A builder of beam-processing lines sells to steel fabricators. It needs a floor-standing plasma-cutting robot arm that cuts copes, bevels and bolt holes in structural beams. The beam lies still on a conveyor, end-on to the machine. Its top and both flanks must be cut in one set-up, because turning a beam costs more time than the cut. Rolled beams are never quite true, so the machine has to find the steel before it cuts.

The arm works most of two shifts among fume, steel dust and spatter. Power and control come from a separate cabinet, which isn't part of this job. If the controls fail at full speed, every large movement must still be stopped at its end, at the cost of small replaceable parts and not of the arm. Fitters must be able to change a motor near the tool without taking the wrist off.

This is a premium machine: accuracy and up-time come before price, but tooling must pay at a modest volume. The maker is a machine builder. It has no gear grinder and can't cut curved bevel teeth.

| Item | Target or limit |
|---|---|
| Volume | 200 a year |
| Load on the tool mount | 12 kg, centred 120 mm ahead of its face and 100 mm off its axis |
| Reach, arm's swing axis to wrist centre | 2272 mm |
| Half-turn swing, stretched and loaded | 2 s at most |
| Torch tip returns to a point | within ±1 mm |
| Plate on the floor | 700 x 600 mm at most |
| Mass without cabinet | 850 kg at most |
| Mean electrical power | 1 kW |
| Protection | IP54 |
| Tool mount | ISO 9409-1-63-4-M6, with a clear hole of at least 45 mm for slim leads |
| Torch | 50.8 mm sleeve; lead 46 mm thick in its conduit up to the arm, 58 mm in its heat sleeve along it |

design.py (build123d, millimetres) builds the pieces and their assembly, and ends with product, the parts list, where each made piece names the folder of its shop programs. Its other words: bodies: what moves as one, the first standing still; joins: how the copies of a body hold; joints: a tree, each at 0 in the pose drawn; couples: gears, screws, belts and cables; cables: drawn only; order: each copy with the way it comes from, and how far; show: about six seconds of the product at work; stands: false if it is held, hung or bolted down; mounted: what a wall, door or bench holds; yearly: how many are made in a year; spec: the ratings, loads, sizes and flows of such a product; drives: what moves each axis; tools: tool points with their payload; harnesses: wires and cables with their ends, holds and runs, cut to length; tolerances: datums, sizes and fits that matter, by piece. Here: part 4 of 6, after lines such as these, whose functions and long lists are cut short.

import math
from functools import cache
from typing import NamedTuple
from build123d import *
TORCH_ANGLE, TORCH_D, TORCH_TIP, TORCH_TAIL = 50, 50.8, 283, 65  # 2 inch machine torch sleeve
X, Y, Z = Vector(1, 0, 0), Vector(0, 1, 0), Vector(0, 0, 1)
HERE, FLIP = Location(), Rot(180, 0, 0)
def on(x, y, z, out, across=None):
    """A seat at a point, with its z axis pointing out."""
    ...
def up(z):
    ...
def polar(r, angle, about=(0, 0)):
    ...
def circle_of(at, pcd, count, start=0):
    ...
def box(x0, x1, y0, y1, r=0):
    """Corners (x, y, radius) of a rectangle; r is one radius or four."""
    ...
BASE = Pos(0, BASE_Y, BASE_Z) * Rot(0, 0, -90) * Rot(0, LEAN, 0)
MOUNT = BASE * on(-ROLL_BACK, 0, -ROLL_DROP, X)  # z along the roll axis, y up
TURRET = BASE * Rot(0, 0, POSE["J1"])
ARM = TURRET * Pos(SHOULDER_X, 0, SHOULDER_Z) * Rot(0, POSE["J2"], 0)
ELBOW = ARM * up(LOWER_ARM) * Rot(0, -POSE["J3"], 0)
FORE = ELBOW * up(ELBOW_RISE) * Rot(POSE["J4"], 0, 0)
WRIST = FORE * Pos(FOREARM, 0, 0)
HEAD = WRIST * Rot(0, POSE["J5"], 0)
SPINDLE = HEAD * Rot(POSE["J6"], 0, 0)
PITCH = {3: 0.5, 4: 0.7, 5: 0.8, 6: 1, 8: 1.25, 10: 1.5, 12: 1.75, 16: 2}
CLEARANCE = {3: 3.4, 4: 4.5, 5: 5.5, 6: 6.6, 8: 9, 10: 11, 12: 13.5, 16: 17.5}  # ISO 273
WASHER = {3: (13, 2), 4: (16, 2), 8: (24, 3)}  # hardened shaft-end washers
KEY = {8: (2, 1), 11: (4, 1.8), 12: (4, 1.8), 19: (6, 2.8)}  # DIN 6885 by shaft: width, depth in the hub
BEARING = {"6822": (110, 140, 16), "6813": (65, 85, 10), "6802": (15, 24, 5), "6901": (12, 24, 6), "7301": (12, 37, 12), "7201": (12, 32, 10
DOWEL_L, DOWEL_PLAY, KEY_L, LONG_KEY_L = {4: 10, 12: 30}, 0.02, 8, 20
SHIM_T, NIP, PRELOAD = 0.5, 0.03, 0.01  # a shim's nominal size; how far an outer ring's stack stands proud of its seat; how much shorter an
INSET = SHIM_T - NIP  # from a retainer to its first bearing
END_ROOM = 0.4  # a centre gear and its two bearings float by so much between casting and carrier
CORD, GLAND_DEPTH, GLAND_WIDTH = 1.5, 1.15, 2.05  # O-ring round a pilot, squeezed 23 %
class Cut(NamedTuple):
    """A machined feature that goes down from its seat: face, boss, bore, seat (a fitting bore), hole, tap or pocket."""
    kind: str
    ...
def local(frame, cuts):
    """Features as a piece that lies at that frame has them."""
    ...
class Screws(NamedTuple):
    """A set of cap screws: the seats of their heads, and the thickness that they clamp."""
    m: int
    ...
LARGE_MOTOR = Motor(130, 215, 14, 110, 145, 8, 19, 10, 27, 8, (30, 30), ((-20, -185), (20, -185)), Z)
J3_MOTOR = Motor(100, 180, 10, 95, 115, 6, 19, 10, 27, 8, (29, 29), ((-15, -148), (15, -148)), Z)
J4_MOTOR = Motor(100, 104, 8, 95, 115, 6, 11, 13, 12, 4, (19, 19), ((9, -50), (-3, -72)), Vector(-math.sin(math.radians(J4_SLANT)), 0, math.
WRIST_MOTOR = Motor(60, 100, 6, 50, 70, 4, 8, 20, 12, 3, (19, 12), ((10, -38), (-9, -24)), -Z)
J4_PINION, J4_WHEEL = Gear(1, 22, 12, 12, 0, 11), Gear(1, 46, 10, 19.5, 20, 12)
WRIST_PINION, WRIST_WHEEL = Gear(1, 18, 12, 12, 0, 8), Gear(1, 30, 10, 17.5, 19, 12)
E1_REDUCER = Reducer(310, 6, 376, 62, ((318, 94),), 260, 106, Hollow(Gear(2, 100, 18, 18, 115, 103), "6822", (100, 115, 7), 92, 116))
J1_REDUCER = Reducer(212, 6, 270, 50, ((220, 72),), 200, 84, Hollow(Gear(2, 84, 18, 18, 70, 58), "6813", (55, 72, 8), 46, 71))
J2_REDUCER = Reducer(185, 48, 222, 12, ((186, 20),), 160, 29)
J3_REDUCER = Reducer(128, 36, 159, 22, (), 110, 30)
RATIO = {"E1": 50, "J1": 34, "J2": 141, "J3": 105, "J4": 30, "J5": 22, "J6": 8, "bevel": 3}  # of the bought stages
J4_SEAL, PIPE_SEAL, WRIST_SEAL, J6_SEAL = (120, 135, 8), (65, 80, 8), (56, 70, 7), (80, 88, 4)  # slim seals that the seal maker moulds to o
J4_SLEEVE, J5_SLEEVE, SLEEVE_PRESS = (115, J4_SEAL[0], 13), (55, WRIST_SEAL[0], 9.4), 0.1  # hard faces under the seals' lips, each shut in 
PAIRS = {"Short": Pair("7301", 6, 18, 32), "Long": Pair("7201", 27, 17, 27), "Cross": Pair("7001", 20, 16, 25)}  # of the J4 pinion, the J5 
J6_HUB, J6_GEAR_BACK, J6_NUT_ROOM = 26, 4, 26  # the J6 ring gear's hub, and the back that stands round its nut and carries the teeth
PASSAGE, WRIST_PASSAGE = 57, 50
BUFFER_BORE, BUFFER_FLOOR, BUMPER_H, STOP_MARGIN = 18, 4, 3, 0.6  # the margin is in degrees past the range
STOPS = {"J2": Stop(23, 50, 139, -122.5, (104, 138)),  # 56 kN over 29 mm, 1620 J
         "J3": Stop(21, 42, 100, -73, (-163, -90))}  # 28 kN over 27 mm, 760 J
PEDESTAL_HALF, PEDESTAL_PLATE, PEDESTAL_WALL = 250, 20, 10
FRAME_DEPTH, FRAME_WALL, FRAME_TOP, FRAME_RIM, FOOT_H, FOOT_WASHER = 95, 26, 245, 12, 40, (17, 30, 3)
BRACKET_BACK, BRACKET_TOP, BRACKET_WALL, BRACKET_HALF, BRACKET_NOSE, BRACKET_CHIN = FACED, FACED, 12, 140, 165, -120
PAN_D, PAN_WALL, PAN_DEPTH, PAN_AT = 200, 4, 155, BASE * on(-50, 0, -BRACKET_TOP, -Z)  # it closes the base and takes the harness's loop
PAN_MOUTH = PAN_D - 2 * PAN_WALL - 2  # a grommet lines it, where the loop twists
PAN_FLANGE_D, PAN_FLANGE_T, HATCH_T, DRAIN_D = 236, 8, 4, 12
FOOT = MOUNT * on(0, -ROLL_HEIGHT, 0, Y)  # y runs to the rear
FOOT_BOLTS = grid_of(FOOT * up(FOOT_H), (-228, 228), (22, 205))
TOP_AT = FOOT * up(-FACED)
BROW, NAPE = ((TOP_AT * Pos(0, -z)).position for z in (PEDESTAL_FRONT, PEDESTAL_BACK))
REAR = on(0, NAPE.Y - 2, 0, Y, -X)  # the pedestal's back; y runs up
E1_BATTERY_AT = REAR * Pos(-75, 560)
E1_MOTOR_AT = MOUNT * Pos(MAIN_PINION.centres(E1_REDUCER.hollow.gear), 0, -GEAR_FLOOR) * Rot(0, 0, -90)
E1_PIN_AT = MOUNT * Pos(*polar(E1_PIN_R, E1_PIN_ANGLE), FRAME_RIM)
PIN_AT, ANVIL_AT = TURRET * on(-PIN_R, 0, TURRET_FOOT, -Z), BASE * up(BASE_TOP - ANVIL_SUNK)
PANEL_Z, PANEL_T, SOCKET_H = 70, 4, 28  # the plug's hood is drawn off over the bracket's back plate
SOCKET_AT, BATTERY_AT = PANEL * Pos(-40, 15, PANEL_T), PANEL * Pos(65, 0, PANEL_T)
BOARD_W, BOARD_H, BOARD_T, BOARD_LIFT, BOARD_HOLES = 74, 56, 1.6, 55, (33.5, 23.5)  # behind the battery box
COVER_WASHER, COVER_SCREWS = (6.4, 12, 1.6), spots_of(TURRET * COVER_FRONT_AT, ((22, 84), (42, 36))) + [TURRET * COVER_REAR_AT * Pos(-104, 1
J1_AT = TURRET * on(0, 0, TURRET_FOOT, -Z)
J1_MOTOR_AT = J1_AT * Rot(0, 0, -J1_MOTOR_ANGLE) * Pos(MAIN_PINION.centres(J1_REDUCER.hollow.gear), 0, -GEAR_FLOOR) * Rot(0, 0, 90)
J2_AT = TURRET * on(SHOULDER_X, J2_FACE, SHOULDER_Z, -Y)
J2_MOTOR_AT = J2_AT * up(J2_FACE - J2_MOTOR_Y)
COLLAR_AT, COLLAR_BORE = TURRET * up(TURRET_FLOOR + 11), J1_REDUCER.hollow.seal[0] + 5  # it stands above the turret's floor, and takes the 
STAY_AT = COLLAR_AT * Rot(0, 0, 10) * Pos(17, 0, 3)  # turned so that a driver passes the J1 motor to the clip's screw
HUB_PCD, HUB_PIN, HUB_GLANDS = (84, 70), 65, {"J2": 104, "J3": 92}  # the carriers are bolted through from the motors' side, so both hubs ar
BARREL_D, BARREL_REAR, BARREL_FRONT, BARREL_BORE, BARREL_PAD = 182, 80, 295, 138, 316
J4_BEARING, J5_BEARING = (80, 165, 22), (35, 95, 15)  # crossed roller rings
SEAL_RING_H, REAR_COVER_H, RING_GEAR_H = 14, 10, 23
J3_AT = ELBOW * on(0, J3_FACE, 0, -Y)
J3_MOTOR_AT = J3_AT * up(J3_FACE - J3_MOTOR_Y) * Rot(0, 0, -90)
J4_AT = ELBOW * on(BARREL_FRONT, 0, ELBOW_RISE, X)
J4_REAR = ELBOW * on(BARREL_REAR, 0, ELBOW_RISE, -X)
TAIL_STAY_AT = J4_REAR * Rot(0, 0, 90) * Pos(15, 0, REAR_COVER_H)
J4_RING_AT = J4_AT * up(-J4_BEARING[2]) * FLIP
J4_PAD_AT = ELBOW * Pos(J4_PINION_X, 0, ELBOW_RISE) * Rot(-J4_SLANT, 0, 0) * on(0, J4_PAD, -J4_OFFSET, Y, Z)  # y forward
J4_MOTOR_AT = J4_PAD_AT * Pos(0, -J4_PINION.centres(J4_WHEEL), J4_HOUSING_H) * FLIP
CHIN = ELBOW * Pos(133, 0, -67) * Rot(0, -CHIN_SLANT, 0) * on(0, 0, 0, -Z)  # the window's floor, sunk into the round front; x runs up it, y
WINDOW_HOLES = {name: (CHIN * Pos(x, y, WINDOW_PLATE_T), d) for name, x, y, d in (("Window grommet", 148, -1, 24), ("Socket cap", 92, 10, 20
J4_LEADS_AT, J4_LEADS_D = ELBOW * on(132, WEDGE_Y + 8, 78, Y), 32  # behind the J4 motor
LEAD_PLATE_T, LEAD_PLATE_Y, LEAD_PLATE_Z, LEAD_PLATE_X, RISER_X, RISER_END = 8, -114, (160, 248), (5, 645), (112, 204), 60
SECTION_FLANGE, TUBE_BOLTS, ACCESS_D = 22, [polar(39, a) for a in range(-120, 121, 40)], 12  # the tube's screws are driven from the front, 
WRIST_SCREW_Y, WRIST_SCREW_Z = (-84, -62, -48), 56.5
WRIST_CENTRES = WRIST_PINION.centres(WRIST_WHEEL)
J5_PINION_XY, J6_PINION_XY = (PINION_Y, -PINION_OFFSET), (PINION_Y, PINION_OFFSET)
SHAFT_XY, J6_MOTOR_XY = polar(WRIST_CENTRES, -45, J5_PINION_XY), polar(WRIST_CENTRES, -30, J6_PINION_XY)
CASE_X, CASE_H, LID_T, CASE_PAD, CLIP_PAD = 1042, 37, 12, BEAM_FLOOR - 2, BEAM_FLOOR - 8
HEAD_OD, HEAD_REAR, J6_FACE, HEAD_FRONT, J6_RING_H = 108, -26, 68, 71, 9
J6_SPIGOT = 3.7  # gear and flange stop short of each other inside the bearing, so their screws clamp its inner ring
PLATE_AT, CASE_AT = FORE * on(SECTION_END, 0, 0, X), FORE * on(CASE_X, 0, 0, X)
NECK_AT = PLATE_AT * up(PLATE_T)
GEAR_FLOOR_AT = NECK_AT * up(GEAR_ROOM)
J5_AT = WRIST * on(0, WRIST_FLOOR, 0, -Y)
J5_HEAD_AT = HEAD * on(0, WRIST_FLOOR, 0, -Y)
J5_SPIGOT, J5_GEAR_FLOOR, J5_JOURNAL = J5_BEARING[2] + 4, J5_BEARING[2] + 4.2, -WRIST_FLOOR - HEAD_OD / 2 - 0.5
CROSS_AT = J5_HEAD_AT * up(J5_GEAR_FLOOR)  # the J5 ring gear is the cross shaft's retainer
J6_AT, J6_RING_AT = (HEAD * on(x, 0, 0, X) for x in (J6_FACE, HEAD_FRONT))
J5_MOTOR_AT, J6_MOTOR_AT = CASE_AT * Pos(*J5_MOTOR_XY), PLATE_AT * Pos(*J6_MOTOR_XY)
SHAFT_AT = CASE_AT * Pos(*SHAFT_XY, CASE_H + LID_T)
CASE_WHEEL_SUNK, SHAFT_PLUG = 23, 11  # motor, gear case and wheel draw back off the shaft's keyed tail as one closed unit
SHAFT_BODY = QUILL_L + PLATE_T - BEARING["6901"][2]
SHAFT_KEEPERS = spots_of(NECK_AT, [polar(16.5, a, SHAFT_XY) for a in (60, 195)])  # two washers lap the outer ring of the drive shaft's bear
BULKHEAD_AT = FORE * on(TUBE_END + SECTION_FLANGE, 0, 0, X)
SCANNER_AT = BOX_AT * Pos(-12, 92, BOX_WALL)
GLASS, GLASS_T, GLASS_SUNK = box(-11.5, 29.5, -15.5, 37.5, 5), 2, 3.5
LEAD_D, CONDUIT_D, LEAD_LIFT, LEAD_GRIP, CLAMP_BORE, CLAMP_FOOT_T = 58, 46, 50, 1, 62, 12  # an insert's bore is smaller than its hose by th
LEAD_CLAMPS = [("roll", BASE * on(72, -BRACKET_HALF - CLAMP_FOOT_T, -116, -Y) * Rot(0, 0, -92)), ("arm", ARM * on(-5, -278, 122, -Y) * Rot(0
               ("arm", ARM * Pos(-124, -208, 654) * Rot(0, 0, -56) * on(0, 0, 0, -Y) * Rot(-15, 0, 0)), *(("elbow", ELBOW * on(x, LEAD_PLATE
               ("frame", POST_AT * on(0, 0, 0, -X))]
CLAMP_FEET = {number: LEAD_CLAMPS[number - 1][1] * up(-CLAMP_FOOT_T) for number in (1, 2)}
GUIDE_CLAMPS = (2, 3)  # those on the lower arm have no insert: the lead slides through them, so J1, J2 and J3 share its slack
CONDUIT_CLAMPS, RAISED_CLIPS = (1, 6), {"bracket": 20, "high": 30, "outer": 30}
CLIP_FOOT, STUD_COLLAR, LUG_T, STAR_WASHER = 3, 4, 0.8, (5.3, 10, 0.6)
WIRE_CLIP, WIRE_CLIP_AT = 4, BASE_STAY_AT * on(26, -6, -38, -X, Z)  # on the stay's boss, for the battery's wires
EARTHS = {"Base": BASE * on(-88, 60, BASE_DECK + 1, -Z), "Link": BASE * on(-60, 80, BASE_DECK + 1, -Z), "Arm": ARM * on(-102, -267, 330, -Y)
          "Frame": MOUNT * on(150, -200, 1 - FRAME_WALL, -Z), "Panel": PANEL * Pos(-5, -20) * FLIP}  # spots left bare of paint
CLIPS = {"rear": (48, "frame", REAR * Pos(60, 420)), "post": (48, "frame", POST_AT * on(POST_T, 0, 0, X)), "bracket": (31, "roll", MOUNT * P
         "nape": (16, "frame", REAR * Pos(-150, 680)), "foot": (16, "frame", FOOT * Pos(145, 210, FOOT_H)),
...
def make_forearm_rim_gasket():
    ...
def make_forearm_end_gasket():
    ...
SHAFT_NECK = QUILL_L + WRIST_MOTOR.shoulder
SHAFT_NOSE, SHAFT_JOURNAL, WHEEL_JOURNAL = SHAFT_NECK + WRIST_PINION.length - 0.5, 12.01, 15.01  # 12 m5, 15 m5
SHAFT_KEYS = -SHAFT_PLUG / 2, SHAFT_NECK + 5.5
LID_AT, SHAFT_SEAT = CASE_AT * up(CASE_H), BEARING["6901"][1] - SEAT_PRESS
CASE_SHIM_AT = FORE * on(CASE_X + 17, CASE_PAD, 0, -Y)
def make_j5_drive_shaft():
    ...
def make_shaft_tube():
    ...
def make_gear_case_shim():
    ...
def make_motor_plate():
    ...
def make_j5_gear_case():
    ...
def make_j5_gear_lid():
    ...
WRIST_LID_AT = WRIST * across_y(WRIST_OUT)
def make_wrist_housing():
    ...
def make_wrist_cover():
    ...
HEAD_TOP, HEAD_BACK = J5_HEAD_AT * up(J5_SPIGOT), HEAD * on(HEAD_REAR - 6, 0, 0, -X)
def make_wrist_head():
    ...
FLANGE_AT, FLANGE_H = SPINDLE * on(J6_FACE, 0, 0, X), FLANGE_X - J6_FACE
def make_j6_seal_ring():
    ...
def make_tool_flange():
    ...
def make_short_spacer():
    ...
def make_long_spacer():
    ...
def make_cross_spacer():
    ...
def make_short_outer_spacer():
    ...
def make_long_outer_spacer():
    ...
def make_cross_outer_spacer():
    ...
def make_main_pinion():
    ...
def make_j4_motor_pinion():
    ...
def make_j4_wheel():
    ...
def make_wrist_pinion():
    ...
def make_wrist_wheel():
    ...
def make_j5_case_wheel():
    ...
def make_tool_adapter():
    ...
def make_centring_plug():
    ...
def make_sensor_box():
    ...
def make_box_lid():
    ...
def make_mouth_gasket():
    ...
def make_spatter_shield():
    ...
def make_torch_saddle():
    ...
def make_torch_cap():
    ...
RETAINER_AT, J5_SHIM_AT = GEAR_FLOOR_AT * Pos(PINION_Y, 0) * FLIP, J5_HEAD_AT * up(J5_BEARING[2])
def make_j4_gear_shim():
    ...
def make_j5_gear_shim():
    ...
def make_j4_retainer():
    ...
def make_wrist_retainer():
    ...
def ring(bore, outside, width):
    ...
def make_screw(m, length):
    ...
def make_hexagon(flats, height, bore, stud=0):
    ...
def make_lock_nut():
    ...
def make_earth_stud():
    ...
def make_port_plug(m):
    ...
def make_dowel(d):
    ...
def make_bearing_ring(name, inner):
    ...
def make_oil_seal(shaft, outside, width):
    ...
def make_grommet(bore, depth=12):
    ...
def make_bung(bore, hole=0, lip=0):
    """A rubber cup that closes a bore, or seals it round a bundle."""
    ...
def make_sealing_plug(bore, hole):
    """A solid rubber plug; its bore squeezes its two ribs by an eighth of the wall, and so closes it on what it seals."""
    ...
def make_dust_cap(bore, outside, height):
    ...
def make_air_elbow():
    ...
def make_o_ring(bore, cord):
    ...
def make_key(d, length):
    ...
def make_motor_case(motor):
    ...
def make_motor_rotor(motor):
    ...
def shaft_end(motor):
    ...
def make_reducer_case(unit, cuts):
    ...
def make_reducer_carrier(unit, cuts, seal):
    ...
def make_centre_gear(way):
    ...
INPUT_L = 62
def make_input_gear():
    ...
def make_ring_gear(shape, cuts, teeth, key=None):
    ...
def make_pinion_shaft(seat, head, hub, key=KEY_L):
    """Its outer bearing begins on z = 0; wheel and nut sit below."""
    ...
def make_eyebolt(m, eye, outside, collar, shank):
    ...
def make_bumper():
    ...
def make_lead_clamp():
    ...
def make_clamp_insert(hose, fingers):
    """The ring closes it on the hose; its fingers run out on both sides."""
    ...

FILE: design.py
def make_clip(d):
    with BuildPart() as clip:
        add(rod(on(0, -7, d / 2 + CLIP_FOOT, Y), d + 5, 14))
        pad(box(-3, d / 2 + 14, -7, 7), HERE, CLIP_FOOT)
        add(rod(on(0, -7, d / 2 + CLIP_FOOT, Y), d + 0.2, 14), mode=Mode.SUBTRACT)
        machine([Cut("hole", clip_screw_at(d), CLEARANCE[5], CLIP_FOOT)])
    return clip.part


def make_adhesive_clip():
    with BuildPart() as clip:
        pad(box(-10, 10, -7, 7, 2), HERE, 1.5)
        add(rod(on(0, -4, WIRE_CLIP, Y), WIRE_CLIP + 3, 8))
        add(rod(on(0, -4, WIRE_CLIP, Y), WIRE_CLIP, 8), mode=Mode.SUBTRACT)
    return clip.part


def make_panel_unit(flange, thick, front, high, rear, deep, cuts):
    with BuildPart() as unit:
        pad(flange, HERE, thick)
        pad(front, HERE, high)
        if deep:
            pad(rear, FLIP, deep)
        machine(cuts)
    return unit.part


def make_torch():
    r = TORCH_D / 2
    with BuildPart() as torch:
        add(spun([(0, -TORCH_TAIL), (r, -TORCH_TAIL), (r, 108), (r - 1, 109), (r - 1, 118), (r + 0.5, 119), (r + 0.5, 168), (19, 168), (19, 188), (0, 188)]))
        add([rod(at, 2, 30) for at in circle_of(up(121), TORCH_D + 1.4, 36)], mode=Mode.SUBTRACT)
    return torch.part


def make_retaining_cap():
    return spun([(19, 168), (25, 168), (25, 214), (23, 216), (23, 219), (24.5, 221), (24.5, 226), (22, 229), (22, 238), (20.5, 240), (20.5, 253), (15, 253), (15, 190), (19, 190)])


def make_torch_shield():
    return spun([(15, 243), (15, 253), (20, 253), (20, 256), (3, TORCH_TIP), (1.5, TORCH_TIP), (12, 256), (12, 243)])


def threads_of(cuts):
    return [{"male": False, "d": c.d, "pitch": PITCH[c.d], "from": c.at.position, "to": (c.at * up(-c.depth)).position} for c in cuts if c.kind == "tap"]


def thread(d, pitch, z0, z1, male=True):
    return [{"male": male, "d": d, "pitch": pitch, "from": [0, 0, z0], "to": [0, 0, z1]}]


# ---------------------------------------------------------------- parts list
YELLOW, BLACK, CHARCOAL, GREY = "#f0d022 paint", "#1c1c1e paint", "#29272a paint", "#3b3c3e paint"
ABS, YELLOW_PLASTIC, SHIM_STEEL = "ABS V0", "#f0d022 plastic", "stainless steel 304"
# The A356 castings are ordered from the foundry solution-treated and aged to T6, so that is part of their casting step and no step of its own
IRON, CAST_AL, AL, SHEET_AL, STEEL, GEAR_STEEL = "cast iron", "aluminium A356", "aluminium 6061-T6", "aluminium 5052-H32", "mild steel S235", "case-hardening steel 16MnCr5"
DUCTILE = "ductile iron"  # frame, drum and turret take the blows of the stop pins
MADE = {
    "Pedestal foot": (make_pedestal_foot, STEEL, BLACK), "Pedestal side": (make_pedestal_side, STEEL, BLACK), "Pedestal apron": (make_pedestal_apron, STEEL, GREY),
    "Pedestal top": (make_pedestal_top, STEEL, BLACK), "Mount frame": (make_mount_frame, DUCTILE, YELLOW), "Mount drum": (make_mount_drum, DUCTILE, GREY),
    "Bracket back": (make_bracket_back, STEEL, BLACK), "Bracket top": (make_bracket_top, STEEL, BLACK), "Bracket side": (make_bracket_side, STEEL, BLACK),
    "Bracket nose": (make_bracket_nose, STEEL, BLACK), "E1 cable tube": (make_e1_cable_tube, "steel C45", "blackened steel"),
    "J1 cable tube": (make_j1_cable_tube, "steel C45", "blackened steel"), "Base": (make_base, IRON, CHARCOAL), "Connector panel": (make_connector_panel, STEEL, BLACK),
    "Battery board": (make_battery_board, "FR4", "green"), "Turret": (make_turret, DUCTILE, YELLOW), "Turret cover": (make_turret_cover, ABS, YELLOW_PLASTIC),
    "Clip stay": (make_clip_stay, STEEL, "zinc steel"), "Lower arm": (make_lower_arm, CAST_AL, YELLOW),
    "Elbow housing": (make_elbow_housing, CAST_AL, YELLOW), "Elbow cover": (make_elbow_cover, ABS, YELLOW_PLASTIC), "J4 drive housing": (make_j4_drive_housing, AL, YELLOW),
    "J4 seal ring": (make_j4_seal_ring, AL, GREY), "Rear cover": (make_rear_cover, AL, YELLOW), "Guide pipe": (make_guide_pipe, "steel C45", "blackened steel"),
    "J4 retainer": (make_j4_retainer, "steel C45", "blackened steel"), "Lead plate": (make_lead_plate, SHEET_AL, "aluminium"), "Forearm tube": (make_forearm_tube, CAST_AL, YELLOW),
    "Motor section": (make_motor_section, CAST_AL, YELLOW), "Forearm cover": (make_forearm_cover, ABS, YELLOW_PLASTIC), "Motor plate": (make_motor_plate, AL, YELLOW),
    "J5 gear case": (make_j5_gear_case, AL, "aluminium"), "J5 gear lid": (make_j5_gear_lid, AL, "aluminium"), "J5 drive shaft": (make_j5_drive_shaft, "alloy steel 42CrMo4", "steel"),
    "Wrist housing": (make_wrist_housing, CAST_AL, GREY), "Wrist cover": (make_wrist_cover, AL, GREY), "Wrist head": (make_wrist_head, CAST_AL, BLACK),
    "Wrist retainer": (make_wrist_retainer, "steel C45", "blackened steel"), "J6 seal ring": (make_j6_seal_ring, AL, BLACK), "Tool flange": (make_tool_flange, "steel C45", "blackened steel"),
    "Short spacer": (make_short_spacer, "steel C45", "steel"), "Long spacer": (make_long_spacer, "steel C45", "steel"), "Main pinion": (make_main_pinion, GEAR_STEEL, "steel"),
    "J4 motor pinion": (make_j4_motor_pinion, GEAR_STEEL, "steel"), "J4 wheel": (make_j4_wheel, GEAR_STEEL, "steel"), "Wrist pinion": (make_wrist_pinion, GEAR_STEEL, "steel"),
    "Wrist wheel": (make_wrist_wheel, GEAR_STEEL, "steel"), "Tool adapter": (make_tool_adapter, AL, "aluminium"), "Sensor box": (make_sensor_box, AL, "aluminium"),
    "Box lid": (make_box_lid, SHEET_AL, "aluminium"), "Spatter shield": (make_spatter_shield, STEEL, "blackened steel"), "Torch saddle": (make_torch_saddle, AL, "aluminium"),
    "Torch cap": (make_torch_cap, AL, "aluminium"), "Window plate": (make_window_plate, STEEL, BLACK), "Pedestal back": (make_pedestal_back, STEEL, BLACK),
    "Centring ring": (make_centring_ring, "steel C45", "steel"),
    "Pedestal front": (make_pedestal_front, STEEL, BLACK), "Cable post": (make_cable_post, STEEL, BLACK), "Cable pan": (make_cable_pan, STEEL, BLACK),
    "Cable pan floor": (make_cable_pan_floor, STEEL, BLACK), "Shaft tube": (make_shaft_tube, STEEL, "blackened steel"), "Centring plug": (make_centring_plug, "steel C45", "blackened steel"),
    "Cross spacer": (make_cross_spacer, "steel C45", "steel"), "Short outer spacer": (make_short_outer_spacer, "steel C45", "steel"),
    "Long outer spacer": (make_long_outer_spacer, "steel C45", "steel"), "Cross outer spacer": (make_cross_outer_spacer, "steel C45", "steel"),
    "J4 gear shim": (make_j4_gear_shim, SHIM_STEEL, "steel"), "J5 gear shim": (make_j5_gear_shim, SHIM_STEEL, "steel"), "Gear case shim": (make_gear_case_shim, SHIM_STEEL, "steel"),
    "J1 stop pin": (make_j1_stop_pin, "structural steel S355", "blackened steel"), "J1 anvil": (make_j1_anvil, "steel C45", CHARCOAL),
    "J2 stop buffer": (make_j2_stop_buffer, STEEL, YELLOW), "J3 stop buffer": (make_j3_stop_buffer, STEEL, BLACK), "J5 case wheel": (make_j5_case_wheel, GEAR_STEEL, "steel"),
    "Pan hatch": (make_pan_hatch, STEEL, BLACK), "Clamp foot": (make_clamp_foot, STEEL, "blackened steel"),
    "Pan gasket": (make_pan_gasket, "rubber NBR", "black rubber"), "Panel gasket": (make_panel_gasket, "rubber NBR", "black rubber"), "Mouth gasket": (make_mouth_gasket, "foam", "black rubber"),
    "Forearm rim gasket": (make_forearm_rim_gasket, "foam", "black rubber"), "Forearm end gasket": (make_forearm_end_gasket, "foam", "black rubber"),
}
PIECES = {name: {"folder": name.lower().replace(" ", "_"), "material": material, "finish": finish} for name, (_, material, finish) in MADE.items()}
SHAPES = {name: (make,) for name, (make, _, _) in MADE.items()}

def buy(name, what, shape, finish="steel", **more):
    PIECES[name], SHAPES[name] = {"bought": what, "finish": finish, **more}, shape


@cache
def piece(name):
    make, *sizes = SHAPES[name]
    return make(*sizes)


for name, motor, rating, brake, kg in (("Main", LARGE_MOTOR, "2500 W 12 N m", 16, 11), ("J3", J3_MOTOR, "1500 W 6.3 N m", 8, 6.3), ("J4", J4_MOTOR, "500 W 1.6 N m", 2, 2.8),
                                       ("Wrist", WRIST_MOTOR, "300 W 0.8 N m", 1.2, 1.2)):
    what = f"AC servo motor {motor.side} frame 400 V {rating} 5000 rpm, with absolute encoder and 24 V brake {brake} N m"
    buy(f"{name} motor stator", what, (make_motor_case, motor), BLACK, grams=750 * kg)
    buy(f"{name} motor rotor", what, (make_motor_rotor, motor), grams=250 * kg, threads=threads_of(shaft_end(motor)))
REDUCERS = {"E1": (E1_REDUCER, MOUNT, "376 hollow, 2450 N m", 62, ("Drum screw", "E1 tube screw")), "J1": (J1_REDUCER, J1_AT, "270 hollow, 1300 N m", 26, ("J1 carrier screw", "J1 tube screw")),
            "J2": (J2_REDUCER, J2_AT, "222 through-bolt, 1300 N m", 14, ("J2 carrier screw",)), "J3": (J3_REDUCER, J3_AT, "159 through-bolt, 560 N m", 6.3, ("J3 carrier screw",))}
CARRIER_SEALS = {axis: unit.hollow.pilot + 1 if unit.hollow else HUB_GLANDS[axis] for axis, (unit, *_) in REDUCERS.items()}
for axis, (unit, at, size, kg, screws) in REDUCERS.items():
    what, bolts = f"cycloidal reducer, size {size}, {RATIO[axis]}:1, with main bearings and oil seal", SCREWS[f"{axis} case screw"]
    fixings = local(at, taps(*screws) if unit.hollow else holes(screws[0], sink=unit.sunk + unit.output - SCREWS[screws[0]].grip) + dowel_holes("J2", slip=True) * (axis == "J2"))
    buy(f"{axis} reducer case", what, (make_reducer_case, unit, local(at, bolts.holes(sink=unit.flange - bolts.grip))), "blackened steel", grams=450 * kg)
    buy(f"{axis} reducer carrier", what, (make_reducer_carrier, unit, fixings, CARRIER_SEALS[axis]), grams=550 * kg, threads=threads_of(fixings))
    buy(f"{axis} reducer input gear", what, (make_centre_gear, unit.hollow) if unit.hollow else (make_input_gear,), grams={"E1": 4600, "J1": 3300}.get(axis, 240))
    if unit.hollow:
        buy(f"{axis} grommet", f"rubber grommet for a tube of {unit.hollow.passage} mm bore", (make_grommet, unit.hollow.passage + 0.4), "black rubber", material="rubber NBR")
for size, kind in (("6822", "ball bearing 6822"), ("6813", "ball bearing 6813"), ("6802", "sealed ball bearing 6802-2RS"), ("6901", "sealed ball bearing 6901-2RS"), ("RA7008", "crossed roller bearing RA7008"),
                   *((size[:4], f"universally matched angular-contact ball bearing {size}") for size in ("7301B", "7201B", "7001A"))):
    what = "{} {} x {} x {}".format(kind, *BEARING[size])
    buy(f"Bearing {size} inner", what, (make_bearing_ring, size, True))
    buy(f"Bearing {size} outer", what, (make_bearing_ring, size, False))
for axis, (bore, outside, width), race, at, size in (("J4", J4_BEARING, 124, J4_AT * up(-J4_BEARING[2]), "RU124"), ("J5", J5_BEARING, 66, J5_AT, "RU66")):
    what = f"crossed roller bearing {size} {bore} x {outside} x {width}" + ", inner ring ordered with 8 plain holes of 4.5" * (axis == "J5")
    buy(f"{axis} bearing inner", what, (round_piece, Round((0, (race, width)), (0, (bore, width))), local(at, holes(f"{axis} gear screw"))))
    buy(f"{axis} bearing outer", what, (round_piece, Round((0, (outside, width)), (0, (race + 0.04, width))), local(at, holes(f"{axis} bearing screw", sink=6))))
SHORT_SEAT, LONG_SEAT, CROSS_SEAT = (pair.length for pair in PAIRS.values())
J6_REAR = J6_FACE - BEARING["RA7008"][2]
BEVEL_AT = SPINDLE * across_x(0)
BEVEL_TAPS = local(BEVEL_AT, taps("Flange screw"))
for axis, kind, ring_gear, pinion in (
        ("J4", "hypoid", (Round((-4, (79.98, SHIM_T), (116, 2), (134, RING_GEAR_H)), (-4, (PASSAGE, 5), (70, 12), (112, RING_GEAR_H))), local(J4_RING_AT, holes("J4 gear screw")), (RING_GEAR_H, 112, 134, 60)),
         (SHORT_SEAT, ((18, 33), (16, 36.5), (18, 58.5)), J4_WHEEL.length)),
        ("J5", "hypoid", (Round((15 + SHIM_T, (60, 16.5), (88, 25)), (15 + SHIM_T, (35, J5_GEAR_FLOOR), (24, 25))), local(J5_HEAD_AT, holes("J5 gear screw", sink=5)), (25, 66, 88, 44)),
         (LONG_SEAT, ((17, 51.5), (12, 61.5), (14, 78.5)), WRIST_WHEEL.length)),
        ("J6", "hypoid", (Round((0, (17, 2), (22, J6_HUB - 4), (60, J6_HUB + J6_GEAR_BACK)), (0, (12, J6_HUB), (J6_NUT_ROOM, J6_HUB + J6_GEAR_BACK))), [], (J6_HUB - 4, 42, 60, 32, -1), J6_HUB),
         (LONG_SEAT, ((17, 51.5), (11, 81.5), (15, 94.5)), WRIST_WHEEL.length)),
        ("bevel", "spiral bevel", (Round((HEAD_REAR - 6, (WRIST_SEAL[0], 13), (77, 24), (75, J6_REAR - SHIM_T), (69.99, J6_REAR + J6_SPIGOT)), (HEAD_REAR - 6, (WRIST_PASSAGE, J6_REAR + J6_SPIGOT)), -1), BEVEL_TAPS,
                                   (13, 60, 77, 42, -1)), (CROSS_SEAT, ((17, 42.5), (24, 46.5), (22, 49.5), (20, 52.5)), J6_HUB + SHIM_T, LONG_KEY_L))):
    what, name = f"{kind} reducer set {RATIO[axis]}:1, lapped ring gear and pinion shaft", "J6 bevel" if axis == "bevel" else f"{axis} hypoid"
    hub = pinion[2]
    buy(f"{name} ring gear", what, (make_ring_gear, *ring_gear), threads=threads_of(ring_gear[1]))
    buy(f"{name} pinion", what, (make_pinion_shaft, *pinion), threads=thread(10, 1, 0.5 - hub, -hub - 5.5))
for name, sizes in (("E1", E1_REDUCER.hollow.seal), ("J1", J1_REDUCER.hollow.seal), ("J4", J4_SEAL), ("Pipe", PIPE_SEAL), ("Wrist", WRIST_SEAL), ("J6", J6_SEAL)):
    buy(f"{name} oil seal", "radial oil seal {} x {} x {} NBR".format(*sizes), (make_oil_seal, *sizes), "black rubber", material="rubber NBR")
for axis, sizes in (("J4", J4_SLEEVE), ("J5", J5_SLEEVE)):
    buy(f"{axis} wear sleeve", "hardened and ground wear sleeve {} x {} x {}".format(*sizes), (ring, *sizes))
for name, bore, outside in (*((pair.bearing, pair.rim, BEARING[pair.bearing][1]) for pair in PAIRS.values()), ("J6 hypoid", 12, 17), ("J6 bevel", 70, 75)):
    buy(f"Shim {name}", f"steel shim ring {bore} x {outside}, picked from 0.3 to 0.7", (ring, bore + 0.1, outside - 0.1, SHIM_T))
for m, (outside, thick) in WASHER.items():
    buy(f"Washer M{m}", f"hardened shaft-end washer {m + 0.3} x {outside} x {thick}", (ring, m + 0.3, outside, thick))
for d, length in ((8, KEY_L), (12, KEY_L), (12, LONG_KEY_L)):
    buy(f"Key {KEY[d][0]}x{length}", f"parallel key DIN 6885 A {KEY[d][0]} x {KEY[d][0]} x {length}", (make_key, d, length))
for d in sorted({d for d, _, _ in CLIPS.values()}):
    buy(f"Cable clip {d}", f"cushioned cable clip {d} mm", (make_clip, d), "black plastic", material="PA6")
buy("Washer M6", "ISO7089 M6", (ring, *COVER_WASHER), "blackened steel")
buy("Pinion nut, thread lock", "ISO4035 M10x1", (make_hexagon, 16, 5, 10))
buy("Earth stud", "earth stud M5 with hexagon collar", (make_earth_stud,), "brass", material="brass C360", threads=thread(5, 0.8, 0, -7) + thread(5, 0.8, STUD_COLLAR, STUD_COLLAR + 8))
buy("Earth lock washer", "serrated lock washer DIN 6798 A 5.3", (ring, *STAR_WASHER), "zinc steel")
buy("Earth nut", "ISO4032 M5", (make_hexagon, 8, 4.7, 5), "zinc steel")
buy("Lock nut M8", "ISO7040 M8", (make_lock_nut,), "zinc steel")
buy("Port plug, thread lock", "ISO4026 M6x6", (make_port_plug, 6), "blackened steel")
buy("Base plug, thread lock", "ISO4026 M8x8", (make_port_plug, 8), "blackened steel")
buy("Washer M16", "ISO7089 M16", (ring, *FOOT_WASHER), "zinc steel")
DOWEL_NAME = {4: "Dowel", 12: "Large dowel"}
for d, name in DOWEL_NAME.items():
    buy(name, f"ISO2338 {d}x{DOWEL_L[d]}", (make_dowel, d))
for d in (PASSAGE, ACCESS_D):
    buy(f"Blanking plug {d}", f"rubber blanking plug for a {d} mm hole", (make_bung, d), "black rubber", material="rubber NBR")
for name, bore, hole, lip in (("Pipe", PASSAGE, 15.5, 0), ("Window", WINDOW_HOLES["Window grommet"][1], 18, 2.5), ("J4 lead", J4_LEADS_D, 14, 2.5)):
    buy(f"{name} grommet", f"slit membrane grommet for a {bore} mm hole", (make_bung, bore, hole, lip), "black rubber", material="rubber NBR")
for name, bore, bundle in (("Turret", COLLAR_BORE, 26.5), ("Forearm", PASSAGE, 14.5)):
    buy(f"{name} cable seal", f"split multi-cable sealing grommet IP65 for a {bore} mm hole", (make_sealing_plug, bore, bundle), "black rubber", material="rubber NBR")
buy("Sensor grommet", "rubber sealing grommet for a 14 mm hole, 10.5 bore", (make_sealing_plug, 14, 10.5), "black rubber", material="rubber NBR")
buy("Pan grommet", f"rubber edge grommet for a {PAN_MOUTH} mm hole in {BRACKET_TOP} mm plate", (make_grommet, PAN_MOUTH, BRACKET_TOP + 4), "black rubber", material="rubber NBR")
buy("Pan drain", f"push-in drain valve with a slit membrane for a {DRAIN_D} mm hole", (make_bung, DRAIN_D, 0, 2.5), "black rubber", material="rubber NBR")
buy("Socket cap", "push-in dust cap for a 20 mm hole", (make_dust_cap, 20, 34, 24), "white plastic", material="silicone")
buy("Air port cap", "push-in dust cap for a 10 mm hole", (make_dust_cap, 10, 16, 18), "white plastic", material="silicone")
buy("Sensor glass", "protective window 41 x 53 x 2", (plate, GLASS, GLASS_T), "clear", material="glass", grams=11)
buy("Purge fitting", "swivel elbow push-in fitting M5 for 6 mm hose", (make_air_elbow,), "black plastic", grams=6, threads=thread(5, 0.8, 0, -4))
buy("Flange pin", "ISO2338 6x12", (ring, 0, 6, 12))
buy("Large eyebolt", "eyebolt DIN 580 M16", (make_eyebolt, 16, 35, 63, 35, 24), "blackened steel", threads=thread(16, 2, 0, -24))
buy("Small eyebolt", "eyebolt DIN 580 M10", (make_eyebolt, 10, 25, 45, 25, 16), "zinc steel", threads=thread(10, 1.5, 0, -16))
buy("Stop bumper", f"push-in rubber bumper for an {BUFFER_BORE} mm hole", (make_bumper,), "#d9b820 rubber", material="rubber NBR")
buy("Lead clamp", f"dress pack ring clamp, size {CLAMP_BORE}", (make_lead_clamp,), "black plastic", material="PA6-GF30")
for hose, fingers in ((LEAD_D, 22), (CONDUIT_D, 42)):
    buy(f"Clamp insert {hose}", f"slit gripping insert for a size {CLAMP_BORE} ring clamp and a {hose} mm hose", (make_clamp_insert, hose, fingers), "black rubber", material="rubber NBR")
for high in RAISED_CLIPS.values():
    buy(f"Clip block {high}", f"stand-off block {high} high for cable clips", (plate, box(-32, 8, -8, 8, 2), high, [Cut("hole", up(high), CLEARANCE[5], high)]), "black plastic", material="PA6-GF30")
buy("Adhesive clip", f"self-adhesive cable clip {WIRE_CLIP} mm", (make_adhesive_clip,), "black plastic", material="PA6")
buy("Board spacer", f"hexagon spacer M3 x {BOARD_LIFT}, male-female", (make_hexagon, 5.5, BOARD_LIFT, 3, PANEL_T), "brass", threads=thread(3, 0.5, 0, -PANEL_T) + thread(3, 0.5, BOARD_LIFT, 1, False))
buy("Robot socket", "heavy-duty modular panel socket, size 24B: 9 contacts 40 A 690 V, 20 of 16 A 500 V, 12 of 10 A, a screened module of 36, and leading earth contacts on its frame",
    (make_panel_unit, box(-70, 70, -21.5, 21.5, 4), 4, box(-60, 60, -21.5, 21.5, 5), SOCKET_H, box(-55.5, 55.5, -17, 17, 3), 14,
     [Cut("pocket", up(SOCKET_H), 0, 1, box(-56, 56, -18, 18, 3)), *local(SOCKET_AT, holes("Socket screw"))]), "aluminium", grams=380)
buy("E1 battery unit", "sealed encoder battery unit with four 1.5 V AA cells, 6 V, and a 100 mA fuse",
    (make_panel_unit, box(-33, 33, -48, 48, 5), 3, box(-33, 33, -35, 35, 5), 26, None, 0, local(E1_BATTERY_AT, holes("E1 battery screw"))), "black plastic", grams=160)
buy("Battery box", "panel battery box with four 1.5 V C cells, 6 V, door outside", (make_panel_unit, box(-33, 33, -33, 33, 4), 3, box(-28, 28, -28, 28, 14), 12, box(-28.5, 28.5, -28.5, 28.5, 15), 48,
    local(BATTERY_AT, holes("Battery box screw"))), "black plastic", grams=340)
SCANNER_TAPS = local(SCANNER_AT, taps("Scanner screw"))
SCANNER_HOLE, SCANNER_SLOT = local(SCANNER_AT, dowel_holes("scanner", FLIP, slip=True))  # it locates by a round hole and a slot
SCANNER_SLOT = Cut("pocket", on(*SCANNER_SLOT.at.position, -Z, SCANNER_SLOT.at.position.normalized()), 0, SCANNER_SLOT.depth, box(-3, 3, -SCANNER_SLOT.d / 2, SCANNER_SLOT.d / 2, SCANNER_SLOT.d / 2))
buy("Laser sensor", "laser profile sensor 24 V 5 W", (plate, box(-50, 50, -30, 30, 4), 50, SCANNER_TAPS + [SCANNER_HOLE, SCANNER_SLOT]),
    BLACK, grams=420, threads=threads_of(SCANNER_TAPS))
buy("Plasma torch", "plasma machine torch 260 A, 2 inch sleeve", (make_torch,), "black plastic", grams=1400, threads=thread(38, 1.5, 168, 188))
buy("Torch retaining cap", "nozzle retaining cap for the torch", (make_retaining_cap,), "stainless steel", grams=380, threads=thread(38, 1.5, 168, 190, False) + thread(30, 1.5, 253, 241, False))
buy("Torch shield", "shield cone for the torch", (make_torch_shield,), "#7a5a2a paint", material="brass C360", grams=80, threads=thread(30, 1.5, 253, 243))

# ---------------------------------------------------------------- places and order of assembly
PLACES, BODIES, JOINS, COPY, SHAFTS = {}, {"frame": []}, [], {}, {}


def way_of(at):
    return [round(v, 6) for v in Plane(at).z_dir]


def put(name, body, places, way=None, travel=60, join=(), tag=None):
    """The step that puts copies of a piece on a body. They come from the z side of `way`, or of their own seat."""
    places, names = places if isinstance(places, list) else [places], []
    for at in places:
        PLACES.setdefault(name, []).append(at)
        names.append(f"{name}-{len(PLACES[name])}")
    BODIES.setdefault(body, []).extend(names)
    JOINS.extend([copy, other, join[0]] for copy in names for other in join[1:])
    COPY[tag or name] = names[-1]
    return {"put": names, "from": way_of(way or places[0]), "travel": travel}


def together(first, *others):
    return first | {"put": first["put"] + [copy for step in others for copy in step["put"]]}


def built_aside(name, steps, way, travel):
    return [{"group": name, "steps": steps}, {"put": ["@" + name], "from": way_of(way), "travel": travel}]


def screw_in(screws, body, only=slice(None)):
    """Screws come with a patch of thread lock, but for those on plastics and on the board. The bright ones of class 12.9 are coated with zinc flake."""
    lock = not (isinstance(screws, str) and screws.startswith(("Turret cover", "Elbow cover", "Forearm cover", "Battery box", "E1 battery", "Board")))
    screws = SCREWS.get(screws) if isinstance(screws, str) else screws
    name, bright = f"Screw M{screws.m}x{screws.length}" + ", thread lock" * lock, "zinc flake steel" if lock else "zinc steel"
    buy(name, f"ISO4762 M{screws.m}x{screws.length}" + " 12.9" * lock, (make_screw, screws.m, screws.length), bright if screws.m in (4, 8) else "blackened steel")
    return put(name, body, screws.places[only], travel=screws.length + 10)


def sideways(step, at, centre):
    """Beside an overhang a piece is brought in toward the centre, then straight onto its seat."""
    axis, aside = Plane(at).z_dir, at.position - centre.position
    return {"put": step["put"], "path": [axis * step["travel"], (aside - axis * aside.dot(axis)).normalized() * 130]}


def screw_in_sideways(name, body, centre):
    return [sideways(screw_in(name, body, slice(k, k + 1)), at, centre) for k, at in enumerate(SCREWS[name].places)]


def bearing(size, at, housing, inner_body, outer_body, way=None, shaft=None):
    return together(put(f"Bearing {size} outer", outer_body, at, way, 90, ("press", housing) if housing else ()),
                    put(f"Bearing {size} inner", inner_body, at, join=("press", shaft) if shaft else ()))


def o_ring(bore, body, at, cord=CORD, depth=GLAND_DEPTH, travel=60):
    """It is laid into the gland whose mouth is `at`."""
    name = f"O-ring {bore}x{cord}"
    buy(name, f"O-ring {bore} x {cord} NBR", (make_o_ring, bore, cord), "black rubber", material="rubber NBR")
    return put(name, body, at * up(-depth / 2), travel=travel)


def meshing(at, mate, gear=None):
    """The seat turned so that a tooth, or a gap of the gear given, points at the mate's axis."""
    there = (at.inverse() * mate).position
    return at * Rot(0, 0, math.degrees(math.atan2(there.Y, there.X)) + (180 / gear.teeth if gear else 0))


def end_screw(m, length, at, body):
    return [put(f"Washer M{m}", body, at, travel=20), screw_in(Screws(m, length, 0, [at * up(WASHER[m][1])]), body)]


def from_the_side(step):
    """Through the opening under the forearm's cover, then forward onto its seat."""
    return {"put": step["put"], "path": [Vector(*step["from"]) * step["travel"], Plane(J5_AT).z_dir * 120]}


def servo(axis, size, motor, at, link, pinion=None, mate=None, draw_back=0):
    """A motor gets its pinion or input gear on the bench, and is screwed to its link."""
    body, shaft = f"{axis} rotor", meshing(at, mate) if mate else at
    SHAFTS[body] = link, at
    steps = [together(put(f"{size} motor stator", link, at, tag=f"{axis} stator"), put(f"{size} motor rotor", body, shaft, tag=body)),
             put(pinion or f"{axis} reducer input gear", body, shaft * up(motor.shoulder), tag=f"{axis} motor pinion")]
    if pinion:
        steps += end_screw(motor.end_screw, {3: 10, 4: 12, 8: 20}[motor.end_screw], at * up(motor.shoulder + motor.seat), body)
    else:
        steps.append(screw_in(Screws(8, 50, 0, [at * up(motor.shoulder + INPUT_L)]), body))
    group, fit = built_aside(f"{axis} motor", steps, at * FLIP, draw_back or 150)
    seal, screws = o_ring(motor.pilot + 1, link, at * FLIP), screw_in(f"{axis} motor screw", link)
    return [seal, group, *((from_the_side(fit), from_the_side(screws | {"travel": motor.length + 10})) if draw_back else (fit, screws))]


def reducer(axis, housing, link, output):
    """A reducer goes onto the link that carries its motor; a hollow one with its centre gear and cable tube."""
    unit, at, gear = *REDUCERS[axis][:2], f"{axis} centre gear"
    steps = []
    if unit.hollow:
        SHAFTS[gear] = link, at
        size, name, seat = unit.hollow.bearing, f"{axis} reducer input gear", at * up(-END_ROOM)
        steps = [put(f"{axis} oil seal", link, at * up(-unit.hollow.floors[1]), join=("press", housing)),
                 *built_aside(gear, [put(name, gear, meshing(seat, E1_MOTOR_AT if axis == "E1" else J1_MOTOR_AT, unit.hollow.gear)),  # its bearings are pressed on at the bench, and slide into H7 seats
                                     bearing(size, at * up(-unit.hollow.floors[0]), None, gear, link, at * FLIP, f"{name}-1"),
                                     bearing(size, seat * up(36 - BEARING[size][2]), None, gear, output, at, f"{name}-1")], at, 90)]
    aside = [together(put(f"{axis} reducer case", link, at), put(f"{axis} reducer carrier", output, at)), o_ring(unit.pilot + 2, link, at * FLIP, 2, 1.6)]
    steps += [*built_aside(f"{axis} reducer", aside, at, 120), screw_in(f"{axis} case screw", link), screw_in(f"{axis} grease plug", link),
              o_ring(CARRIER_SEALS[axis], output, at * up(unit.output))]
    return steps + ([put(f"{axis} cable tube", output, at, travel=180), screw_in(f"{axis} tube screw", output),
                     *(put(f"{axis} grommet", output, end, travel=20, join=("press", f"{axis} cable tube-1")) for end in (at * up(unit.output + 4), at * up(-unit.hollow.floors[2]) * FLIP))] if unit.hollow else [])


def pinion_shaft(name, body, at, spacer, link, hub, turned_to=None, key=KEY_L, shim=None):
    """A bought pinion with its bearing pair slides into its seat, whose mouth is `at`. The shim under it sets the mesh; the one over it is then picked for the retainer's nip."""
    SHAFTS[body] = link, at
    pair, inward = PAIRS[spacer], (turned_to or at) * FLIP * up(INSET)
    size, width = pair.bearing, BEARING[pair.bearing][2]
    steps = [put(name, body, inward), bearing(size, inward * up(width + pair.gap), None, body, link, at, f"{name}-1"), put(f"{spacer} spacer", body, inward * up(width), at, 90),
             put(f"{spacer} outer spacer", link, inward * up(width), at, 90), bearing(size, inward, None, body, link, at, f"{name}-1"), *([put(shim, body, inward * FLIP)] if shim else []),
             put(f"Key 4x{key}", body, inward * up(key / 2 + 2 - hub), inward * across_x(0), 20)]
    return [put(f"Shim {size}", link, inward * up(pair.length), at, 90), *built_aside(body, steps, at, 130), put(f"Shim {size}", link, inward * FLIP)]


def wheel_on(name, body, at, length):
    return [put(name, body, at * up(-INSET), tag=f"{body} wheel"), put("Pinion nut, thread lock", body, at * up(length - INSET), travel=30)]


def dowels(name, body, housing, side=HERE):
    d, places = DOWELS[name]
    return put(DOWEL_NAME[d], body, [at * side * up(-DOWEL_L[d] / 2) for at in places], join=("press", housing))


def port_plugs(*rooms):
    return [put("Port plug, thread lock", body, at, travel=20) for body, places, _ in map(PORTS.get, rooms) for at in places]


def clip(*names):
    steps = []
    for name in names:
        d, body, at = CLIPS[name]
        if name in RAISED_CLIPS:
            steps.append(put(f"Clip block {RAISED_CLIPS[name]}", body, at * clip_screw_at(d) * up(-CLIP_FOOT - RAISED_CLIPS[name]), travel=8))
        step = put(f"Cable clip {d}", body, at, travel=8, tag=f"clip {name}")
        if name == "turret":  # from the rear, between the J1 motor and the shoulder
            step = {"put": step["put"], "path": [Plane(at).z_dir * 16, Plane(TURRET * Rot(0, 0, 45)).x_dir * -35, Plane(TURRET).x_dir * -220]}
        steps += [step, screw_in(f"Clip screw {name}", body)]
    return steps


def lead_clamp(number):
    body, at = LEAD_CLAMPS[number - 1]
    return [*([put("Clamp foot", body, CLAMP_FEET[number]), screw_in(f"Clamp foot screw {number}", body)] if number in CLAMP_FEET else []),
            put("Lead clamp", body, at), screw_in(f"Lead clamp screw {number}", body) | {"travel": 120},
            *([put("Lock nut M8", body, at * up(-LEAD_PLATE_T) * FLIP, travel=20)] if body == "elbow" else []),
            *([put(f"Clamp insert {CONDUIT_D if number in CONDUIT_CLAMPS else LEAD_D}", body, at * on(0, 0, LEAD_LIFT, Y), join=("clamp", COPY["Lead clamp"]))] if number not in GUIDE_CLAMPS else [])]


def earth_stud(name, body):
    """The lug lies on the stud's collar, under a serrated washer and a nut."""
    at = EARTHS[name] * up(STUD_COLLAR + LUG_T)
    return [put("Earth stud", body, EARTHS[name], tag=f"{name} earth"), put("Earth lock washer", body, at, travel=15), put("Earth nut", body, at * up(STAR_WASHER[2]), travel=15)]


def stay(name, body, at):
    return [put("Clip stay", body, at), screw_in(f"{name} stay screw", body)]


def buffers(axis, body):
    name = f"{axis} stop buffer"
    return [put(name, body, BUFFERS[axis], J2_AT), *(screw_in(f"{axis} buffer screw", body, slice(k, k + 1)) | {"travel": 70} for k in range(2)),
            *(put("Stop bumper", body, at * up(STOPS[axis].length), travel=15, join=("press", f"{name}-{k}")) for k, at in enumerate(BUFFERS[axis], 1))]


def j5_drive():
    """The J5 motor and its greased gear case are closed on the bench, and go on and come off as one."""
    wheel, body = SHAFT_TURN * up(-LID_T - CASE_WHEEL_SUNK), "J5 drive shaft"
    group, fit = built_aside("J5 drive", [
        put("J5 gear lid", "forearm", LID_AT), dowels("case", "forearm", "J5 gear lid-1", FLIP),
        *built_aside("case wheel", [put("J5 case wheel", body, wheel), *(bearing("6802", wheel * up(z), None, body, "forearm", way, "J5 case wheel-1")
                                                                         for z, way in ((0, wheel * FLIP), (CASE_WHEEL_SUNK, wheel)))], LID_AT * FLIP, 40),
        put("J5 gear case", "forearm", CASE_AT, CASE_AT * FLIP), *servo("J5", "Wrist", WRIST_MOTOR, J5_MOTOR_AT, "forearm", "Wrist pinion", J5_MATE), *port_plugs("J5 spur")], CASE_AT * FLIP, SHAFT_PLUG + 1)
    return [put("Gear case shim", "forearm", CASE_SHIM_AT), group, from_the_side(fit), screw_in("Gear case screw", "forearm")]


J4_WHEEL_AT = meshing(J4_PAD_AT, J4_MOTOR_AT, J4_WHEEL)
J5_PINION_AT, J6_PINION_AT = (GEAR_FLOOR_AT * Pos(*xy) * FLIP for xy in (J5_PINION_XY, J6_PINION_XY))
SHAFT_TURN = meshing(SHAFT_AT, J5_PINION_AT)
J5_WHEEL_AT, J6_WHEEL_AT = meshing(J5_PINION_AT, SHAFT_AT, WRIST_WHEEL), meshing(J6_PINION_AT, J6_MOTOR_AT, WRIST_WHEEL)
J5_MATE = J5_MOTOR_AT * Pos(*polar(WRIST_CENTRES, -95))  # the drive shaft's wheel stands a quarter pitch past the line of centres

# The flat joints of the gear rooms, the base and the sensor box get liquid gasket, the gear rooms are then filled with grease, and the ring clamps are unlatched to take the torch lead; these are no steps here
ORDER = [
    put("Pedestal foot", "frame", HERE),
    put("Pedestal side", "frame", [across_x(-PEDESTAL_HALF), across_x(SIDE_X)], HERE, join=("weld", "Pedestal foot-1")),
    put("Pedestal front", "frame", across_y(BROW.Y + 30), HERE, 800, join=("weld", "Pedestal foot-1", "Pedestal side-1", "Pedestal side-2")),
    put("Pedestal apron", "frame", APRON_AT, join=("weld", "Pedestal side-1", "Pedestal side-2")),
    put("Pedestal back", "frame", REAR * up(-PEDESTAL_WALL), join=("weld", "Pedestal foot-1", "Pedestal side-1", "Pedestal side-2")),
    put("Pedestal top", "frame", TOP_AT, join=("weld", "Pedestal side-1", "Pedestal side-2")), put("Cable post", "frame", across_x(0), REAR, join=("weld", "Pedestal back-1")),
    dowels("foot", "frame", "Pedestal top-1"), put("Mount frame", "frame", MOUNT, FOOT),
    *(sideways(put("Washer M16", "frame", at, travel=20), at, FOOT) for at in FOOT_BOLTS), *screw_in_sideways("Foot screw", "frame", FOOT),
    put("J1 stop pin", "frame", E1_PIN_AT, travel=120), screw_in("E1 pin screw", "frame"),
    put("Large eyebolt", "frame", EYES["frame"]), put("E1 battery unit", "frame", E1_BATTERY_AT), screw_in("E1 battery screw", "frame"),
    *reducer("E1", "Mount frame-1", "frame", "roll"), *servo("E1", "Main", LARGE_MOTOR, E1_MOTOR_AT, "frame", "Main pinion", MOUNT),
    *lead_clamp(6), put("Mount drum", "roll", MOUNT, travel=130), screw_in("Drum screw", "roll"), *clip("nape", "foot"), *earth_stud("Frame", "frame"), dowels("drum", "roll", "Mount drum-1"),
    *built_aside("bracket", [put("Bracket back", "roll", BACK_AT), put("Bracket side", "roll", CHEEK_AT, BACK_AT, join=("weld", "Bracket back-1")),
                             put("Bracket nose", "roll", BASE * across_x(BRACKET_NOSE - BRACKET_WALL), join=("weld", "Bracket side-1", "Bracket side-2")),
                             put("Bracket top", "roll", SHELF_AT, join=("weld", "Bracket side-1", "Bracket side-2", "Bracket nose-1")),
                             put("Cable pan", "roll", PAN_AT, travel=280, join=("weld", "Bracket top-1")),
                             put("Bracket nose", "roll", WEB_AT, join=("weld", "Bracket side-1", "Bracket side-2", "Bracket top-1")),
                             put("Cable pan floor", "roll", PAN_AT * up(PAN_DEPTH), travel=120, join=("weld", "Cable pan-1"))], BACK_AT, 60),
    screw_in("Bracket screw", "roll"), *lead_clamp(1), *clip("bracket"), dowels("base", "roll", "Bracket top-1"),
    put("Pan grommet", "roll", PAN_AT * FLIP * up(BRACKET_TOP), join=("glue", "Bracket top-1")),  # contact adhesive
]
ARM_STEPS = [  # the arm is built and wired on a stand, where its base is open from below and behind
    put("Turret", "turret", TURRET), *reducer("J1", "Turret-1", "turret", "roll"), put("J1 stop pin", "turret", PIN_AT, travel=120), screw_in("Stop pin screw", "turret"),
    *built_aside("base", [put("Base", "roll", BASE), put("Base plug, thread lock", "roll", [BASE * at for at in BASE_PLUGS], travel=20),
                          put("J1 anvil", "roll", ANVIL_AT), screw_in("Anvil screw", "roll")], J1_AT, 60),
    screw_in("J1 carrier screw", "roll"), put("Turret cable seal", "turret", COLLAR_AT, travel=20, join=("press", "Turret-1")), *stay("Turret", "turret", STAY_AT),
    put("Small eyebolt", "turret", EYES["turret"]), *buffers("J2", "turret"),
    *reducer("J2", "Turret-1", "turret", "arm"),
    *built_aside("lower arm", [put("Lower arm", "arm", ARM), dowels("J2", "arm", "Lower arm-1", FLIP)], J2_AT, 60), screw_in("J2 carrier screw", "arm") | {"travel": 140},
    *servo("J2", "Main", LARGE_MOTOR, J2_MOTOR_AT, "turret"), *servo("J1", "Main", LARGE_MOTOR, J1_MOTOR_AT, "turret", "Main pinion", J1_AT),
    *built_aside("elbow", [
        put("Elbow housing", "elbow", ELBOW), *buffers("J3", "elbow"), *reducer("J3", "Elbow housing-1", "elbow", "arm"),
        *pinion_shaft("J4 hypoid pinion", "J4 pinion shaft", J4_PAD_AT, "Short", "elbow", J4_WHEEL.length, J4_WHEEL_AT),
        put("J4 retainer", "elbow", J4_PAD_AT), screw_in("J4 retainer screw", "elbow"), *wheel_on("J4 wheel", "J4 pinion shaft", J4_WHEEL_AT, J4_WHEEL.length),
        dowels("J4", "elbow", "Elbow housing-1"), *built_aside("J4 housing", [put("J4 drive housing", "elbow", J4_PAD_AT), *port_plugs("J4 spur")], J4_PAD_AT, 60), screw_in("J4 housing screw", "elbow"),
        *servo("J4", "J4", J4_MOTOR, J4_MOTOR_AT, "elbow", "J4 motor pinion", J4_PAD_AT), screw_in("J4 grease plug", "elbow"), screw_in("Elbow blanking screw", "elbow")], J3_AT * FLIP, 60),
    screw_in("J3 carrier screw", "arm") | {"travel": 200}, *servo("J3", "J3", J3_MOTOR, J3_MOTOR_AT, "elbow"), *lead_clamp(2), *lead_clamp(3),
    *built_aside("forearm", [
        put("Forearm tube", "forearm", J4_AT), dowels("tube", "forearm", "Forearm tube-1"), put("Motor section", "forearm", FORE, J4_AT), screw_in("Tube screw", "forearm") | {"travel": 240},
        dowels("section", "forearm", "Motor section-1"), put("Forearm cable seal", "forearm", BULKHEAD_AT, join=("press", "Motor section-1")),
        *(put(f"Blanking plug {size}", "forearm", [FORE * at for at, d in FRONT_HOLES if d == size], join=("press", "Motor section-1")) for size in (PASSAGE, ACCESS_D)),
        put("J4 wear sleeve", "forearm", J4_AT * up(SEAL_RING_H) * FLIP, join=("press", "Forearm tube-1")), put("Centring ring", "forearm", J4_AT, J4_REAR),
        *built_aside("seal ring", [put("J4 seal ring", "elbow", J4_AT), put("J4 oil seal", "elbow", J4_AT * up(11) * FLIP, join=("press", "J4 seal ring-1"))], J4_REAR, 40),
        together(put("J4 bearing outer", "elbow", J4_AT * up(-J4_BEARING[2]), J4_REAR), put("J4 bearing inner", "forearm", J4_AT * up(-J4_BEARING[2]))),
        put("J4 gear shim", "forearm", J4_RING_AT), put("J4 hypoid ring gear", "forearm", J4_RING_AT), put("Guide pipe", "forearm", J4_RING_AT), screw_in("J4 gear screw", "forearm")], J4_AT, 250),
    *screw_in_sideways("J4 bearing screw", "elbow", J4_AT),
    o_ring(BARREL_BORE + 3, "elbow", J4_REAR),
    *built_aside("rear cover", [put("Rear cover", "elbow", J4_REAR), put("Pipe oil seal", "elbow", J4_REAR * up(3) * FLIP, join=("press", "Rear cover-1"))], J4_REAR, 40),
    screw_in("Rear cover screw", "elbow"), put("Pipe grommet", "forearm", J4_RING_AT * up(PIPE_END), travel=20, join=("press", "Guide pipe-1")), *stay("Tail", "elbow", TAIL_STAY_AT),
    *built_aside("wrist unit", [
        put("Wrist housing", "forearm", WRIST), put("Wrist oil seal", "forearm", J5_AT * up(-7.5), travel=70, join=("press", "Wrist housing-1")),
        together(put("J5 bearing outer", "forearm", J5_AT), put("J5 bearing inner", "head", J5_AT)), screw_in("J5 bearing screw", "forearm"),
        *built_aside("head", [
            put("Wrist head", "head", HEAD), put("J5 wear sleeve", "head", J5_HEAD_AT * up(-J5_JOURNAL), join=("press", "Wrist head-1")),
            put("Wrist oil seal", "head", HEAD_BACK * FLIP, HEAD_BACK, join=("press", "Wrist head-1")), put("J6 bevel ring gear", "tool", BEVEL_AT, travel=110), put("Shim J6 bevel", "tool", BEVEL_AT * up(J6_REAR - SHIM_T)),
            bearing("RA7008", J6_AT * up(-BEARING["RA7008"][2]), None, "tool", "head"), put("Tool flange", "tool", FLANGE_AT), screw_in("Flange screw", "tool"),
            o_ring(BEARING["RA7008"][1] + 1, "head", J6_RING_AT), put("J6 seal ring", "head", J6_RING_AT), screw_in("J6 ring screw", "head"),
            put("J6 oil seal", "head", J6_RING_AT * up(J6_RING_H) * FLIP, J6_AT, join=("press", "J6 seal ring-1")),
            *pinion_shaft("J6 bevel pinion", "J6 cross shaft", CROSS_AT, "Cross", "head", J6_HUB + SHIM_T, key=LONG_KEY_L, shim="Shim J6 hypoid")], J5_AT * FLIP, 70),
        put("J5 gear shim", "head", J5_SHIM_AT), put("J5 hypoid ring gear", "head", J5_HEAD_AT), screw_in("J5 gear screw", "head"),
        *pinion_shaft("J5 hypoid pinion", "J5 pinion shaft", J5_PINION_AT, "Long", "forearm", WRIST_WHEEL.length, J5_WHEEL_AT),
        *pinion_shaft("J6 hypoid pinion", "J6 pinion shaft", J6_PINION_AT, "Long", "forearm", WRIST_WHEEL.length, J6_WHEEL_AT),
        put("Wrist retainer", "forearm", RETAINER_AT), screw_in("Wrist retainer screw", "forearm"),
        *wheel_on("Wrist wheel", "J5 pinion shaft", J5_WHEEL_AT, WRIST_WHEEL.length), *wheel_on("Wrist wheel", "J6 pinion shaft", J6_WHEEL_AT, WRIST_WHEEL.length),
        *wheel_on("J6 hypoid ring gear", "J6 cross shaft", CROSS_AT * up(SHIM_T), J6_HUB),
        put("Wrist cover", "forearm", WRIST_LID_AT), screw_in("Wrist cover screw", "forearm"), dowels("plate", "forearm", "Wrist housing-1", FLIP),
        *built_aside("motor plate", [
            put("Motor plate", "forearm", PLATE_AT), put("Shaft tube", "forearm", LID_AT * Pos(*SHAFT_XY, LID_T), PLATE_AT * FLIP, join=("press", "Motor plate-1")),
            bearing("6901", SHAFT_AT * up(SHAFT_BODY), "Motor plate-1", "J5 drive shaft", "forearm", shaft="J5 drive shaft-1"),
            put("Washer M3", "forearm", SHAFT_KEEPERS, travel=20), screw_in("Shaft bearing screw", "forearm"),
            *built_aside("drive shaft", [put("J5 drive shaft", "J5 drive shaft", SHAFT_TURN),
                                         put(f"Key 2x{KEY_L}", "J5 drive shaft", [SHAFT_TURN * up(z) for z in SHAFT_KEYS], SHAFT_TURN * across_x(0), 10)], PLATE_AT * FLIP, 160),
            put("Wrist pinion", "J5 drive shaft", SHAFT_TURN * up(SHAFT_NECK), tag="J5 shaft pinion"), *end_screw(3, 10, SHAFT_AT * up(SHAFT_NOSE + 0.5), "J5 drive shaft")], PLATE_AT * FLIP, 40),
        screw_in("Motor plate screw", "forearm")], PLATE_AT, 130),
    *(sideways(screw_in("Wrist screw", "forearm", slice(k, k + 1)), at, NECK_AT * Pos(WRIST_SCREW_Y[k // 2], 0)) for k, at in enumerate(SCREWS["Wrist screw"].places)),  # laid into their flutes
    *servo("J6", "Wrist", WRIST_MOTOR, J6_MOTOR_AT, "forearm", "Wrist pinion", J6_PINION_AT, draw_back=40), *j5_drive(), *port_plugs("wrist spur", "wrist", "head"),
    *built_aside("lead plate", [put("Lead plate", "elbow", ELBOW), screw_in("Plate blanking screw", "elbow"), *lead_clamp(4), *lead_clamp(5)], ELBOW, 200), screw_in("Lead plate screw", "elbow"),
    # The harness is drawn in here; then its clips, lugs and panel are screwed on
    put("Window plate", "elbow", CHIN), screw_in("Window plate screw", "elbow") | {"travel": 120}, put("J4 lead grommet", "elbow", J4_LEADS_AT, travel=12, join=("press", "Elbow housing-1")),
    *(put(name, "elbow", at, travel=20, join=("press", "Window plate-1")) for name, (at, _) in WINDOW_HOLES.items()),
    *clip("fore", "tail", "chin", "high", "outer", "low", "hip", "turret"), *earth_stud("Arm", "arm"), *earth_stud("Link", "roll"), *earth_stud("Base", "roll"),
    put("Adhesive clip", "roll", WIRE_CLIP_AT, BASE * FLIP, 130, ("glue", "Base-1")), put("Panel gasket", "roll", PANEL_SEAT),
